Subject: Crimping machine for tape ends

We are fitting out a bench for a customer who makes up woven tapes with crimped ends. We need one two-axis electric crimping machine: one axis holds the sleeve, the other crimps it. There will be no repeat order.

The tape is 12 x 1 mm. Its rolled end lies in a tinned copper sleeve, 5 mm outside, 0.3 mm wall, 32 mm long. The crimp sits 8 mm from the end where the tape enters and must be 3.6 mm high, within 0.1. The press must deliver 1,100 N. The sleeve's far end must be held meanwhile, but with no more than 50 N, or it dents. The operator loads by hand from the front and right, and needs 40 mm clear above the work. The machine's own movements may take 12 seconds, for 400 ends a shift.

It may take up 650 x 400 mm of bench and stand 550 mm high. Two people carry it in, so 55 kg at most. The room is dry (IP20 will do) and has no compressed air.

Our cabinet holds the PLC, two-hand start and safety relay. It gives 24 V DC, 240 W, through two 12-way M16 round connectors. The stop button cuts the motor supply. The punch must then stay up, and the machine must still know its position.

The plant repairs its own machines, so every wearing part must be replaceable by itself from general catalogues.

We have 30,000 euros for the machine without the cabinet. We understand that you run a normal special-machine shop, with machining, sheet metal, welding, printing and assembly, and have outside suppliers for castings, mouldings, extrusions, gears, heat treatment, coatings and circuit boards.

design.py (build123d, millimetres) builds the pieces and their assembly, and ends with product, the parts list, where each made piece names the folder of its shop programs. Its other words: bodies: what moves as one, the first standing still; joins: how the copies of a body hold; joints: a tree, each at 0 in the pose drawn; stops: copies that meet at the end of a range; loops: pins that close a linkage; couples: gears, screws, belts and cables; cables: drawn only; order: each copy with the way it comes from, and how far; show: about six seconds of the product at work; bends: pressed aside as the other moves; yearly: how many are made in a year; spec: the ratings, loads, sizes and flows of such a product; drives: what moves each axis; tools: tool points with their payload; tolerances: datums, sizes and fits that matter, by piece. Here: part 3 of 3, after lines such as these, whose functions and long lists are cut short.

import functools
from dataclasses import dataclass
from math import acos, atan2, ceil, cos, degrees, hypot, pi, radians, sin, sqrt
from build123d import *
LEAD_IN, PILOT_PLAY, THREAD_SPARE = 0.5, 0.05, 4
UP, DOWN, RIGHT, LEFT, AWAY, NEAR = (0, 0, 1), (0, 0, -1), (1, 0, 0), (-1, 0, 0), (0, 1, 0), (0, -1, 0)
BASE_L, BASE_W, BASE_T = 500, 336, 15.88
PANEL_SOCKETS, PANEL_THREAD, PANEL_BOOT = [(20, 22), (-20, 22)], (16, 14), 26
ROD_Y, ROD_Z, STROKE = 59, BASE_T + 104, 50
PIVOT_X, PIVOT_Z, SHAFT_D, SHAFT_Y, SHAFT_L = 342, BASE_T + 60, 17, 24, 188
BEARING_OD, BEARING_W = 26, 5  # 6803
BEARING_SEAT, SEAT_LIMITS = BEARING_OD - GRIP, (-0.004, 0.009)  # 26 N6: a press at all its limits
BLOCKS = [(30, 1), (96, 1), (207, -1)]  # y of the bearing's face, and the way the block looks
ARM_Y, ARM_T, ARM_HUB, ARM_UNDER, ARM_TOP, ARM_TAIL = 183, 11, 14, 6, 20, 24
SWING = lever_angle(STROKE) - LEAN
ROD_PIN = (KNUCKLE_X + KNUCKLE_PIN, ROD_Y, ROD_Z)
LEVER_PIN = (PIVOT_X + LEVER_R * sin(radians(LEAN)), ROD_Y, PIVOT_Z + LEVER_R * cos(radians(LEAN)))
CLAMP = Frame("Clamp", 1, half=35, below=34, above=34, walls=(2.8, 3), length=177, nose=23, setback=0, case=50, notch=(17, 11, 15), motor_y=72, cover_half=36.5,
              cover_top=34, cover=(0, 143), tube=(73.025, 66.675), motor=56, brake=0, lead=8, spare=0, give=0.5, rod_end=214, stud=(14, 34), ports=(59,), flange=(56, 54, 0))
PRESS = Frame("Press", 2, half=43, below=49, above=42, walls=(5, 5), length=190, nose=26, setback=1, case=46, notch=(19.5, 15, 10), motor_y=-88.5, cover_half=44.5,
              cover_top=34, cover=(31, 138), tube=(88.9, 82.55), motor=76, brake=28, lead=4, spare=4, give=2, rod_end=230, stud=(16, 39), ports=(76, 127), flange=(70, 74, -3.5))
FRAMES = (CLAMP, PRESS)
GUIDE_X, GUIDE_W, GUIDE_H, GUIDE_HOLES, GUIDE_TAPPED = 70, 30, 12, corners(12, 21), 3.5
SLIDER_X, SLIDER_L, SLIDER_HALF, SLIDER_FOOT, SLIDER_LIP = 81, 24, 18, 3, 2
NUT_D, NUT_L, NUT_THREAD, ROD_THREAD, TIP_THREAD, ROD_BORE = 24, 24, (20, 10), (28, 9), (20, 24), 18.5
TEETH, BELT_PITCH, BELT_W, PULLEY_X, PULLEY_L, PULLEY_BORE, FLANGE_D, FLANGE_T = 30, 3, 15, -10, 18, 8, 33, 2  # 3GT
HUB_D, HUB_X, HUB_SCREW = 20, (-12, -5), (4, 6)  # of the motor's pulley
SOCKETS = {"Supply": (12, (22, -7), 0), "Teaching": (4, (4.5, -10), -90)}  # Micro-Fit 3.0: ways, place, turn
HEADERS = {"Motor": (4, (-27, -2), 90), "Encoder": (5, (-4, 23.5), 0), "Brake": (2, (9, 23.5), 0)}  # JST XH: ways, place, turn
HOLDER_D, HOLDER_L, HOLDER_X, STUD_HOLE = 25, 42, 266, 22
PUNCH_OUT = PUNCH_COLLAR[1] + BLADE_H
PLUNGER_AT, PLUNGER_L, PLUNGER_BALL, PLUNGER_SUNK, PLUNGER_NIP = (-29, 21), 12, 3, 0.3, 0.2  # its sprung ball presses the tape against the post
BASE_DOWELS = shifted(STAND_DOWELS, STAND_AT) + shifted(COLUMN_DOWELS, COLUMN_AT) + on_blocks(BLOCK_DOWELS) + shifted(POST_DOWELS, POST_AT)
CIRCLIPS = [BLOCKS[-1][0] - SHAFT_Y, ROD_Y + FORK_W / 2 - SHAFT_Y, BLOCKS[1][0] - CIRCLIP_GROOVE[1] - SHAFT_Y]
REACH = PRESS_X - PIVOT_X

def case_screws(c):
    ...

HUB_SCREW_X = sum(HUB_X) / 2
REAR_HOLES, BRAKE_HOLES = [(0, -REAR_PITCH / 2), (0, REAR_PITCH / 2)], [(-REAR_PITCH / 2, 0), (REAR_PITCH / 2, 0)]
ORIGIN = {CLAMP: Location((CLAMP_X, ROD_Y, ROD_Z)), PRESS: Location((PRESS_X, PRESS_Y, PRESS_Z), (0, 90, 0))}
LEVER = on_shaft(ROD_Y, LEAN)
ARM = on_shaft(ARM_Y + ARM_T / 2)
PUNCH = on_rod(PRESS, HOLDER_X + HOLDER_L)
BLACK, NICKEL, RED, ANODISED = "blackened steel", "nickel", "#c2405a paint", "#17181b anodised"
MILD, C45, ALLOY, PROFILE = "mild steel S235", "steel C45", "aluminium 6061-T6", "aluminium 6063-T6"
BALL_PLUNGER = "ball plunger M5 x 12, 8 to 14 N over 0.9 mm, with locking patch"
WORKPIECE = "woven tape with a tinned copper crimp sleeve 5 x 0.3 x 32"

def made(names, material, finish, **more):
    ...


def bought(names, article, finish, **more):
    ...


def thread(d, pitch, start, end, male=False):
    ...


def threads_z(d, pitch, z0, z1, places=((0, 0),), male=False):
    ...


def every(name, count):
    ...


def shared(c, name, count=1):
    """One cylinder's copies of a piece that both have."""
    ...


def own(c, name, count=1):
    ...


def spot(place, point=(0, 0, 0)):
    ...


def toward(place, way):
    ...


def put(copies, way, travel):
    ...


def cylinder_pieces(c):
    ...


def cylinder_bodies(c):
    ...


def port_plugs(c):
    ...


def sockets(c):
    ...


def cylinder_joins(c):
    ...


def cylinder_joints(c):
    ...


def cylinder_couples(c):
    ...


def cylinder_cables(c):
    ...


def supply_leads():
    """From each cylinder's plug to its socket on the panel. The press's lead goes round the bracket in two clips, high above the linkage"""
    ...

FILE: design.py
def cylinder_order(c):
    """Builds one cylinder aside, up to its frame cover."""
    n = c.name.lower()
    front, rear, top, under = (toward(ORIGIN[c], way) for way in (RIGHT, LEFT, UP, DOWN))
    brake = [put(["Brake-1", "Brake disc-1"], front, 50), put(every("Brake screw", 2), front, 40)] if c.brake else []
    plugs = shared(c, "Motor plug") + shared(c, "Encoder plug") + (["Brake plug-1"] if c.brake else [])
    return [
        {"put": own(c, "channel")},
        put(shared(c, "Guide rail"), top, 40),
        put(shared(c, "Rail screw", 4), top, 40),
        put(shared(c, "Guide block"), rear, 100),
        put(shared(c, "Slider"), top, 40),
        put(shared(c, "Slider screw", 4), top, 50),
        put(own(c, "ball screw") + own(c, "ball nut"), rear, 170),
        {"group": f"{n} housing", "steps": [{"put": shared(c, "Bearing housing")}, put(shared(c, "Rear bumper"), front, 20)]},
        put([f"@{n} housing"], rear, 100),
        put(shared(c, "Housing dowel", 2), under, 50),
        put(shared(c, "Housing screw", 2), under, 50),
        put(shared(c, "Thrust collar"), rear, 50),
        put(shared(c, "Thrust shim"), rear, 50),
        put(shared(c, "Thrust bearing outer") + shared(c, "Thrust bearing inner"), rear, 50),
        put(shared(c, "Bearing nut"), rear, 40),
        put(own(c, "rod"), front, 110),
        {"group": f"{n} nose", "steps": [
            {"put": own(c, "nose")}, put(shared(c, "Rod bush"), rear, 65), put(shared(c, "Bush snap ring"), rear, 45), put(shared(c, "Wiper"), front, 15),
            put(shared(c, "Front bumper"), rear, 15), put(shared(c, "Grease nipple"), front, 25), put(shared(c, "Gallery plug"), (0, c.side, 0), 25)]},
        put([f"@{n} nose"], front, 90),
        put(shared(c, "Nose screw", 2), under, 50),
        put(own(c, "rod tip"), front, 25),
        {"group": f"{n} motor", "steps": [
            {"put": own(c, "stator") + own(c, "rotor")}, put(shared(c, "Motor pulley"), rear, 25), put(shared(c, "Hub screw"), AWAY, 35), *brake,
            put(shared(c, "Encoder") + shared(c, "Encoder disc"), front, 20), put(shared(c, "Encoder screw", 2), front, 30)]},
        {"group": f"{n} drive", "steps": [{"put": own(c, "belt case")}, put([f"@{n} motor"], front, 40), put(shared(c, "Motor screw", 4), front, 140)]},
        put([f"@{n} drive"], rear, 170),
        put(own(c, "case screw", len(case_screws(c))), rear, 70),
        put(shared(c, "Pulley"), rear, 50),
        put(own(c, "belt"), rear, 50),
        put(shared(c, "Pulley flange"), rear, 40),
        put(shared(c, "Pulley screw"), rear, 40),
        put(shared(c, "Tie rod", 4), front, 300),
        *([put(["Motor collar-1"], front, 300)] if c.cover[0] else []),
        put(own(c, "motor cover"), front, 300),
        put(own(c, "belt lid"), rear, 20),
        put(shared(c, "Lid screw", 3), rear, 20),
        {"group": f"{n} cap", "steps": [
            {"put": own(c, "end cap")}, put(shared(c, "Light pipe"), rear, 35), put(shared(c, "Teaching cover"), front, 10),
            {"group": f"{n} board", "steps": [
                {"put": shared(c, "Controller board")}, put(sockets(c), front, 15),
                put([shared(c, f"{name} header")[0] for name in HEADERS], rear, 15)]},
            put([f"@{n} board"], rear, 35), put(shared(c, "Board screw", 4), rear, 35), put(plugs, rear, 25)]},
        put([f"@{n} cap"], front, 160),
        put(shared(c, "Tie nut", 4), front, 170),
        put(shared(c, "Supply plug"), front, 170),
    ]


def closing(c):
    top = toward(ORIGIN[c], UP)
    return [put(own(c, "frame cover"), top, 60), put(own(c, "cover screw", 4), top, 25), put(port_plugs(c), top, 15)]


product = {
    "name": "Two-axis electric crimping machine",
    "yearly": 1,  # built to order for one customer
    "pieces": {
        **made(["Base"], MILD, BLACK),
        **made(["Stand foot", "Stand web", "Stand top", "Saddle", "Column foot", "Column", "Column top", "Bracket"], MILD, NICKEL),
        **made(["Bearing block"], C45, NICKEL),
        **made(["Knuckle"], C45, NICKEL, threads=threads_z(CLAMP.stud[0], 1.5, 0, STUD_HOLE)),
        **made(["Tool holder"], C45, NICKEL, threads=threads_z(PRESS.stud[0], 1.5, 0, STUD_HOLE)),
        **made(["Link", "Lever", "Nest block", "Jaw seat", "Clamp post", "Clamp block", "Stop block"], C45, BLACK),
        **made(["Clamp arm"], C45, BLACK, threads=threads_z(5, 0.8, ARM_TOP, ARM_UNDER, [(REACH, 0)])),
        **made(["Pivot shaft", "Lever spacer", "Shaft spacer"], "stainless steel 303", "stainless steel"),
        **made(["Anvil", "Punch", "Fixed jaw"], "tool steel O1", BLACK),
        **made(["Bearing housing", "Pulley flange"], ALLOY, "aluminium"),
        **made(["Slider"], ALLOY, "aluminium", threads=[thread(NUT_THREAD[0], 1, (0, 0, 0), (SLIDER_L - ROD_THREAD[1] - THREAD_SPARE, 0, 0)),
                                                         thread(ROD_THREAD[0], 1, (SLIDER_L, 0, 0), (SLIDER_L - ROD_THREAD[1] - THREAD_SPARE, 0, 0))]),
        **made(["Motor collar"], PROFILE, RED),
        **made(["Socket panel"], PROFILE, ANODISED),
        **made(["Controller board"], "FR4", "green plastic"),
        **cylinder_pieces(CLAMP),
        **cylinder_pieces(PRESS),
        **bought(["Brake"], "spring-applied brake 24 V 7 W 1 N m", "zinc steel", grams=330, threads=threads_z(3, 0.5, PRESS.brake, PRESS.brake - 7, REAR_HOLES)),
        **bought(["Brake disc"], "spring-applied brake 24 V 7 W 1 N m", "steel", grams=25),
        **bought(["Encoder"], "optical encoder 5 V, 800 counts", "black plastic", grams=14),
        **bought(["Encoder disc"], "optical encoder 5 V, 800 counts", "aluminium", grams=2),
        **bought(["Guide rail"], "linear guide rail MGW9 x 100", "steel", grams=85),
        **bought(["Guide block"], "linear guide block MGW9C", "steel", grams=40, threads=threads_z(3, 0.5, GUIDE_H, GUIDE_H - GUIDE_TAPPED, GUIDE_HOLES)),
        **bought(["Pulley"], "timing pulley 3GT, 30 teeth, 8 mm D bore, four side holes", "aluminium", material=ALLOY, grams=28),
        **bought(["Motor pulley"], "timing pulley 3GT, 30 teeth, 8 mm bore, hub with set screw", "aluminium", material=ALLOY, grams=27,
                 threads=[thread(HUB_SCREW[0], 0.7, (0, HUB_D / 2, HUB_SCREW_X), (0, PULLEY_BORE / 2, HUB_SCREW_X))]),
        **bought(["Thrust collar"], "hardened ground collar 10 x 15 x 4, square edged", "steel", grams=3),
        **bought(["Thrust shim"], "steel shim washer 25 x 30 x 0.2", "steel", grams=0.3),
        **bought(["Thrust bearing outer", "Thrust bearing inner"], "double-row angular contact ball bearing 3200", "steel", grams=25),
        **bought(["Pivot bearing outer", "Pivot bearing inner"], "BEARING 6803", "steel"),  # with C3 play, of which the pressed seat takes about half
        **bought(["Rod bush"], "polymer plain bush 30 x 34 x 20, for grease", "grey plastic", material="acetal (POM)", grams=6),
        **bought(["Link bush"], "oil-free bronze bush 8 x 10 x 10", "bronze", material="sintered bronze", grams=2),
        **bought(["Wiper"], "rod wiper 30 x 38 x 4/7", "grey rubber", material="rubber NBR", grams=2),
        **bought(["Bush snap ring"], "snap ring for a 34 mm bore, 2 x 1.5", BLACK, material="spring steel", grams=2, flexible=True),
        **bought(["Front bumper"], "rubber damper ring 32 x 38 x 6", "black rubber", material="rubber NBR", grams=3),
        **bought(["Rear bumper"], "rubber damper ring 15 x 20 x 6", "black rubber", material="rubber NBR", grams=1),
        **bought(["Port plug"], "flanged rubber plug with pull nub, for a 10 mm hole", "black rubber", material="rubber NBR", grams=1),
        **bought(["Teaching cover"], "rubber dust cover 11 x 22", "grey rubber", material="rubber NBR", grams=1),
        **bought(["Clamp pad"], "neoprene spindle cap for an M5 hexagon head, 60 Shore A", "black rubber", material="rubber CR", grams=1),
        **bought(["Tape plunger"], BALL_PLUNGER, "stainless steel", grams=1, threads=threads_z(5, 0.8, 0, -PLUNGER_L, male=True)),
        **bought(["Plunger ball"], BALL_PLUNGER, "stainless steel", grams=0.1),
        **bought(["Hollow dowel"], "hollow dowel 10 x 8.4 x 12", "steel", grams=2),
        **bought(["Grease nipple"], "grease nipple M5", "zinc steel", grams=2, threads=threads_z(5, 0.8, 0, -5, male=True)),
        **{f"{name} socket": {"bought": f"Micro-Fit 3.0 socket, {ways} ways, 24 V 5 A", "finish": "black plastic", "grams": 2} for name, (ways, _, _) in SOCKETS.items()},
        **bought(["Supply plug"], "Micro-Fit 3.0 plug, 12 ways, 24 V 5 A", "black plastic", material="PA6", grams=2),
        **bought(["Panel socket"], "M16 panel socket, 12 ways, 3 A each, with moulded lead", "nickel", grams=20,
                 threads=threads_z(PANEL_THREAD[0], 1.5, 0, -PANEL_THREAD[1], male=True)),
        **bought(["Cable clip"], "P-clip for a 6.5 mm cable, M6", "black plastic", material="PA6", grams=1),
        **bought(["Light pipe"], "flanged light pipe 7.6 x 7.6", "dark grey plastic", material="PC", grams=1),
        **{f"{name} {kind}": {"bought": f"JST XH {kind}, {ways} ways, 3 A", "finish": "white plastic", "grams": 1}
           for name, (ways, _, _) in HEADERS.items() for kind in ("header", "plug")},
        **bought(["Lever key"], "parallel key DIN 6885 B 5 x 5 x 16", "steel", grams=3),
        **bought(["Arm key"], "parallel key DIN 6885 B 5 x 5 x 10", "steel", grams=2),
        **bought(["Circlip"], "circlip DIN 471 17", BLACK, material="spring steel", grams=1, flexible=True),
        **bought(["Hinge pin"], "clevis pin 8 x 28 with head, grooved for a DIN 6799 clip, steel", "steel", grams=15),
        **bought(["Pin clip"], "DIN6799 6", BLACK),
        **bought(["Base dowel", "Bracket dowel", "Housing dowel"], "ISO2338 5x14", "steel"),
        **bought(["Saddle dowel"], "ISO2338 5x20", "steel"),
        **bought(["Clocking pin"], "ISO2338 3x8", "steel"),
        **bought(["Locating pin"], "ISO2338 5x10", "steel"),
        **bought(["Guide pin"], "ISO2338 4x24", "steel"),
        **bought(["Stand screw", "Column screw"], "ISO4762 M8x20", BLACK),
        **bought(["Bracket screw"], "ISO4762 M8x25", BLACK),
        **bought(["Press mounting screw"], "ISO4762 M8x30", BLACK),
        **bought(["Nest screw"], "ISO4762 M6x30", BLACK),
        **bought(["Panel screw"], "ISO4762 M6x12", BLACK),
        **bought(["Clip screw"], "ISO4762 M6x10", BLACK),
        **bought(["Clamp block screw"], "ISO4762 M6x45", BLACK),
        **bought(["Clamp block washer"], "ISO7089 M6", "zinc steel"),
        **bought(["Block screw"], "ISO4762 M5x40", BLACK),
        **bought(["Clamp mounting screw", "Anvil screw", "Seat screw", "Post screw"], "ISO4762 M5x25", BLACK),
        **bought(["Housing screw", "Nose screw"], "ISO4762 M5x12", BLACK),
        **bought(["Pulley screw"], "ISO4762 M4x10", BLACK),
        **bought(["Motor screw"], "ISO4762 M4x12", BLACK),
        **bought(["Jaw screw"], "ISO4762 M4x16", BLACK),
        **bought(["Press case screw"], "ISO4762 M4x20", "zinc steel"),
        **bought(["Clamp case screw"], "ISO4762 M4x25", "zinc steel"),
        **bought(["Tie rod"], "ROD M4x170", "zinc steel"),
        **bought(["Tie nut"], "ISO4032 M4", "zinc steel"),
        **bought(["Rail screw", "Slider screw"], "ISO4762 M3x6", BLACK),
        **bought(["Encoder screw"], "ISO4762 M3x8", BLACK),
        **bought(["Brake screw"], "ISO4762 M3x25", BLACK),
        **bought(["Lid screw"], "ISO7380 M3x8", "stainless steel"),
        **bought(["Clamp cover screw"], "ISO7380 M4x10", "stainless steel"),
        **bought(["Stop screw"], "ISO7380 M4x16", "stainless steel"),
        **bought(["Press cover screw"], "ISO7380 M4x20", "stainless steel"),
        **bought(["Board screw"], "TAPPING 2.9x9.5", "zinc steel"),
        **bought(["Set screw"], "ISO4026 M5x8", BLACK),
        **bought(["Hub screw"], "ISO4026 M4x6", BLACK),
        **bought(["Gallery plug"], "ISO4026 M8x8", BLACK),
        **bought(["Clamp bolt"], "ISO4017 M5x25", BLACK),
        **bought(["Clamp bolt nut"], "ISO4032 M5", "zinc steel"),
        **bought(["Bearing nut"], "ISO4035 M10x1", "zinc steel"),
        **bought(["Panel nut"], "ISO4035 M16x1.5", "zinc steel"),
        **bought(["Knuckle nut"], "ISO4032 M14x1.5", "zinc steel"),
        **bought(["Holder nut"], "ISO4032 M16x1.5", "zinc steel"),
        **bought(["Sleeve"], WORKPIECE, "zinc steel", material="copper", grams=1, prop=True),
        **bought(["Tape"], WORKPIECE, "white fabric", material="fabric", grams=1, prop=True),
    },
    "tolerances": {"Bearing block": {"features": [{"at": [0, BEARING_W / 2, PIVOT_Z - BASE_T], "size": list(SEAT_LIMITS)}]}},
    "bodies": {
        "frame": ["Base-1"],
        **cylinder_bodies(CLAMP),
        **cylinder_bodies(PRESS),
        "link": ["Link-1", *every("Link bush", 2)],
        "lever": ["Lever-1", "Pivot shaft-1", "Clamp arm-1", "Clamp bolt-1", "Clamp pad-1", "Clamp bolt nut-1", "Lever key-1", "Arm key-1",
                  "Lever spacer-1", "Shaft spacer-1", *every("Circlip", len(CIRCLIPS)), "Hinge pin-2", "Pin clip-2", *every("Set screw", 2), *every("Pivot bearing inner", 3)],
    },
    "joins": [
        *[[web, plate, "weld"] for web in every("Stand web", 2) for plate in ("Stand foot-1", "Stand top-1")],  # TIG fillets
        *[["Column-1", plate, "weld"] for plate in ("Column foot-1", "Column top-1")],
        *[[pin, "Base-1", "press"] for pin in every("Base dowel", len(BASE_DOWELS))],
        *[[pin, "Stand top-1", "press"] for pin in every("Saddle dowel", 2)],
        *[[pin, "Column top-1", "press"] for pin in every("Bracket dowel", 2)],
        *[[pin, plate, "press"] for pin, plate in zip(every("Clocking pin", 2), ("Column foot-1", "Column top-1"))],
        *[[pin, "Press channel-1", "press"] for pin in every("Hollow dowel", 2)],
        *[[f"Pivot bearing outer-{k}", f"Bearing block-{k}", "press"] for k in (1, 2, 3)],
        *[[inner, "Pivot shaft-1", "press"] for inner in every("Pivot bearing inner", 3)],  # a push fit on its ground seat, against the shoulder or a spacer
        *[[bush, "Link-1", "press"] for bush in every("Link bush", 2)],
        ["Guide pin-1", "Clamp post-1", "press"],
        ["Locating pin-1", "Clamp block-1", "press"],
        ["Clamp pad-1", "Clamp bolt-1", "press"],
        ["Sleeve-1", "Anvil-1", "rests"],  # laid in by hand, against the end of the groove
        *cylinder_joins(CLAMP),
        *cylinder_joins(PRESS),
    ],
    "joints": [
        *cylinder_joints(CLAMP),
        *cylinder_joints(PRESS),
        {"name": "knuckle", "type": "hinge", "on": "clamp rod", "moves": "link", "at": list(ROD_PIN), "axis": list(AWAY), "range": [-6, 8]},
        {"name": "pivot", "type": "hinge", "on": "frame", "moves": "lever", "at": [PIVOT_X, BLOCKS[1][0], PIVOT_Z], "axis": list(AWAY), "range": [0, ceil(SWING)]},
    ],
    # Knuckle and pivot have no stops of their own: the clamp rod's stroke bounds them.
    "loops": [{"between": ["link", "lever"], "at": list(LEVER_PIN), "axis": list(AWAY)}],
    "couples": cylinder_couples(CLAMP) + cylinder_couples(PRESS),
    "stops": [
        *[{"joint": c.name.lower(), "at": 0, "between": own(c, "ball nut") + shared(c, "Rear bumper")} for c in FRAMES],
        {"joint": "clamp", "at": STROKE, "between": ["Slider-1", "Clamp nose-1"]},  # metal takes the thrust, so the sleeve feels the pad's squeeze only
        {"joint": "press", "at": STROKE, "between": ["Punch-1", "Anvil-1"]},
    ],
    "bends": [["Clamp pad-1", "Sleeve-1"], ["Front bumper-1", "Slider-1"]],
    # Thrust is 2 pi x 0.85 x torque / lead: 0.67 N m gives the clamp 450 N, and 0.82 N m gives the press 1100 N. The speeds are those of pushing.
    "drives": [
        {"joint": "clamp", "by": ["Clamp stator-1", "Clamp rotor-1"], "rated": 450, "peak": 550, "speed": 20},
        {"joint": "press", "by": ["Press stator-1", "Press rotor-1"], "rated": 1100, "peak": 1400, "speed": 20, "brake": True},
    ],
    "tools": [{"on": "Punch-1", "at": spot(PUNCH, (0, 0, PUNCH_OUT)), "payload_kg": 0}],
    # The control box (24 V 10 A supply, PLC, two-hand start, stop button and safety relay) stands apart and plugs into the two panel sockets.
    # A supply lead of twelve cores runs on from each to its cylinder's board; motor rail and ground have two cores each.
    # Motor rail, 24 V 4.2 A peak a cylinder, through the safety relay: fuse F1, gate driver U2, MOSFET bridges Q1 to Q4, motor lead (2.8 A a phase).
    # Brake, 24 V 0.3 A from the motor rail: switch Q5, which also opens whenever the punch waits, and brake lead. The stop button opens this rail, so the motors drop out and the brake falls in;
    # controller U1 senses that, and waits for a reset. The release input feeds the brake through fuse F3 and switch Q6 while the motors stay dead.
    # Control rail, 24 V 0.1 A, stays on: fuse F2, converter U3. Its 5 V feeds U1, the teaching port's RS-485 driver U4 and, through the encoder lead, the encoder.
    # Thrust, speed and end positions are set through the teaching port; the current limit keeps each thrust under its peak.
    "cables": supply_leads() + cylinder_cables(CLAMP) + cylinder_cables(PRESS),
    "order": [
        {"put": ["Base-1"]},
        put(every("Base dowel", len(BASE_DOWELS)), UP, 20),
        {"group": "stand", "steps": [{"put": ["Stand foot-1"]}, put(every("Stand web", 2), UP, 20), put(["Stand top-1"], UP, 20), put(every("Saddle dowel", 2), UP, 20)]},
        put(["@stand"], UP, 20),
        {"put": every("Stand screw", 4)[0::2], "path": [[0, 0, 24], [0, -30, 0]]},
        {"put": every("Stand screw", 4)[1::2], "path": [[0, 0, 24], [0, 30, 0]]},
        put(["Saddle-1"], UP, 25),
        {"group": "column", "steps": [
            {"put": ["Column foot-1"]}, put(["Clocking pin-1"], UP, 15), put(["Column-1"], UP, 20),
            {"group": "top plate", "steps": [{"put": ["Column top-1"]}, put(["Clocking pin-2"], DOWN, 15)]},
            put(["@top plate"], UP, 20), put(every("Bracket dowel", 2), UP, 20)]},
        put(["@column"], UP, 100),
        {"put": every("Column screw", 4)[0::2], "path": [[0, 0, 30], [0, -30, 0]]},
        {"put": every("Column screw", 4)[1::2], "path": [[0, 0, 30], [0, 30, 0]]},
        put(["Bracket-1"], UP, 20),
        put(every("Bracket screw", 4), UP, 240),

        {"group": "shaft", "steps": [
            {"put": ["Pivot shaft-1"]},
            *[{"group": f"block {k}", "steps": [{"put": [f"Bearing block-{k}"]}, put([f"Pivot bearing outer-{k}", f"Pivot bearing inner-{k}"], (0, -way, 0), 25)]}
              for k, (_, way) in enumerate(BLOCKS, 1)],
            put(["@block 2"], NEAR, 100),
            put(["Circlip-3"], NEAR, 80),
            put(["Circlip-2"], NEAR, 60),
            put(["Lever key-1", "Arm key-1"], toward(ARM, UP), 15),
            put(["Lever-1"], NEAR, 60),
            put(["Set screw-1"], toward(LEVER, DOWN), 20),
            put(["Lever spacer-1"], NEAR, 40),
            put(["@block 1"], NEAR, 30),
            {"group": "arm", "steps": [
                {"put": ["Clamp arm-1"]}, put(["Clamp bolt-1"], toward(ARM, DOWN), 45), put(["Clamp bolt nut-1"], toward(ARM, UP), 15),
                put(["Clamp pad-1"], toward(ARM, DOWN), 30)]},
            put(["@arm"], AWAY, 40),
            put(["Set screw-2"], toward(ARM, UP), 20),
            put(["Shaft spacer-1"], AWAY, 30),
            put(["@block 3"], AWAY, 30),
            put(["Circlip-1"], AWAY, 25)]},
        {"put": ["@shaft"], "path": [[0, 0, 20], [200, 0, 0]]},
        put(every("Block screw", 6), UP, 440),
        {"group": "nest", "steps": [{"put": ["Nest block-1"]}, put(["Anvil-1"], UP, 15), put(every("Anvil screw", 2), DOWN, 45)]},
        {"put": ["@nest"], "path": [[0, 0, 8], [80, 0, 0]]},
        {"group": "post", "steps": [{"put": ["Clamp post-1"]}, put(["Guide pin-1"], LEFT, 20)]},
        put(["@post"], UP, 120),
        put(every("Post screw", 2), UP, 120),
        put(["Stop block-1"], UP, 120),
        put(["Stop screw-1"], UP, 120),
        {"group": "jaw", "steps": [{"put": ["Jaw seat-1"]}, put(["Fixed jaw-1"], UP, 15), put(every("Jaw screw", 2), DOWN, 35), put(["Tape plunger-1", "Plunger ball-1"], AWAY, 45)]},
        put(["@jaw"], UP, 90),
        put(every("Seat screw", 2), UP, 100),
        put(["Clamp block-1"], UP, 90),
        put(every("Clamp block washer", 4), NEAR, 10),
        put(every("Clamp block screw", 4), NEAR, 150),
        put(["Locating pin-1"], UP, 50),
        {"group": "clamp cylinder", "steps": [*cylinder_order(CLAMP), put(["Knuckle nut-1"], RIGHT, 40), put(["Knuckle-1"], RIGHT, 30)]},
        put(["@clamp cylinder"], UP, 370),
        put(every("Clamp mounting screw", 4), UP, 100),
        *closing(CLAMP),
        {"group": "link", "steps": [{"put": ["Link-1"]}, put(every("Link bush", 2), NEAR, 20)]},
        put(["@link"], UP, 60),
        put(every("Hinge pin", 2), NEAR, 80),
        put(every("Pin clip", 2), UP, 40),
        {"group": "press cylinder", "steps": [
            *cylinder_order(PRESS), *closing(PRESS), put(["Holder nut-1"], DOWN, 45), put(["Tool holder-1"], DOWN, 30),
            put(["Punch-1"], DOWN, 20), put(["Set screw-3"], RIGHT, 20), put(every("Hollow dowel", 2), LEFT, 15)]},
        put(["@press cylinder"], RIGHT, 200),
        put(every("Press mounting screw", 4), LEFT, 120),
        {"put": every("Nest screw", 2), "path": [[0, 0, 100], [130, 0, 0]]},  # with the die centred on the punch
        {"group": "panel", "steps": [{"put": ["Socket panel-1"]}, put(every("Panel socket", 2), AWAY, 35), put(every("Panel nut", 2), NEAR, 45)]},
        put(["@panel"], AWAY, 80),
        put(every("Panel screw", 2), UP, 500),
        put(every("Cable clip", 2), UP, 280),
        put(every("Clip screw", 2), UP, 280),
        {"put": ["Sleeve-1", "Tape-1"], "path": [[0, 0, 28], [70, 0, 0]]},
    ],
    "show": [
        {"move": {"clamp": STROKE}, "seconds": 1.5},
        {"move": {"press": STROKE}, "seconds": 1.5},
        {"move": {"press": STROKE}, "seconds": 1},
        {"move": {"press": 0}, "seconds": 1.2},
        {"move": {"clamp": 0}, "seconds": 1.2},
    ],
    "spec": {
        "grams": 48000,
        "volts": 24,
        "watts": 200,
        "ip": 20,
        "loads": [{"on": "Anvil-1", "newtons": 1100, "way": list(DOWN)}, {"on": "Punch-1", "newtons": 1100, "way": list(UP)}],
    },
}
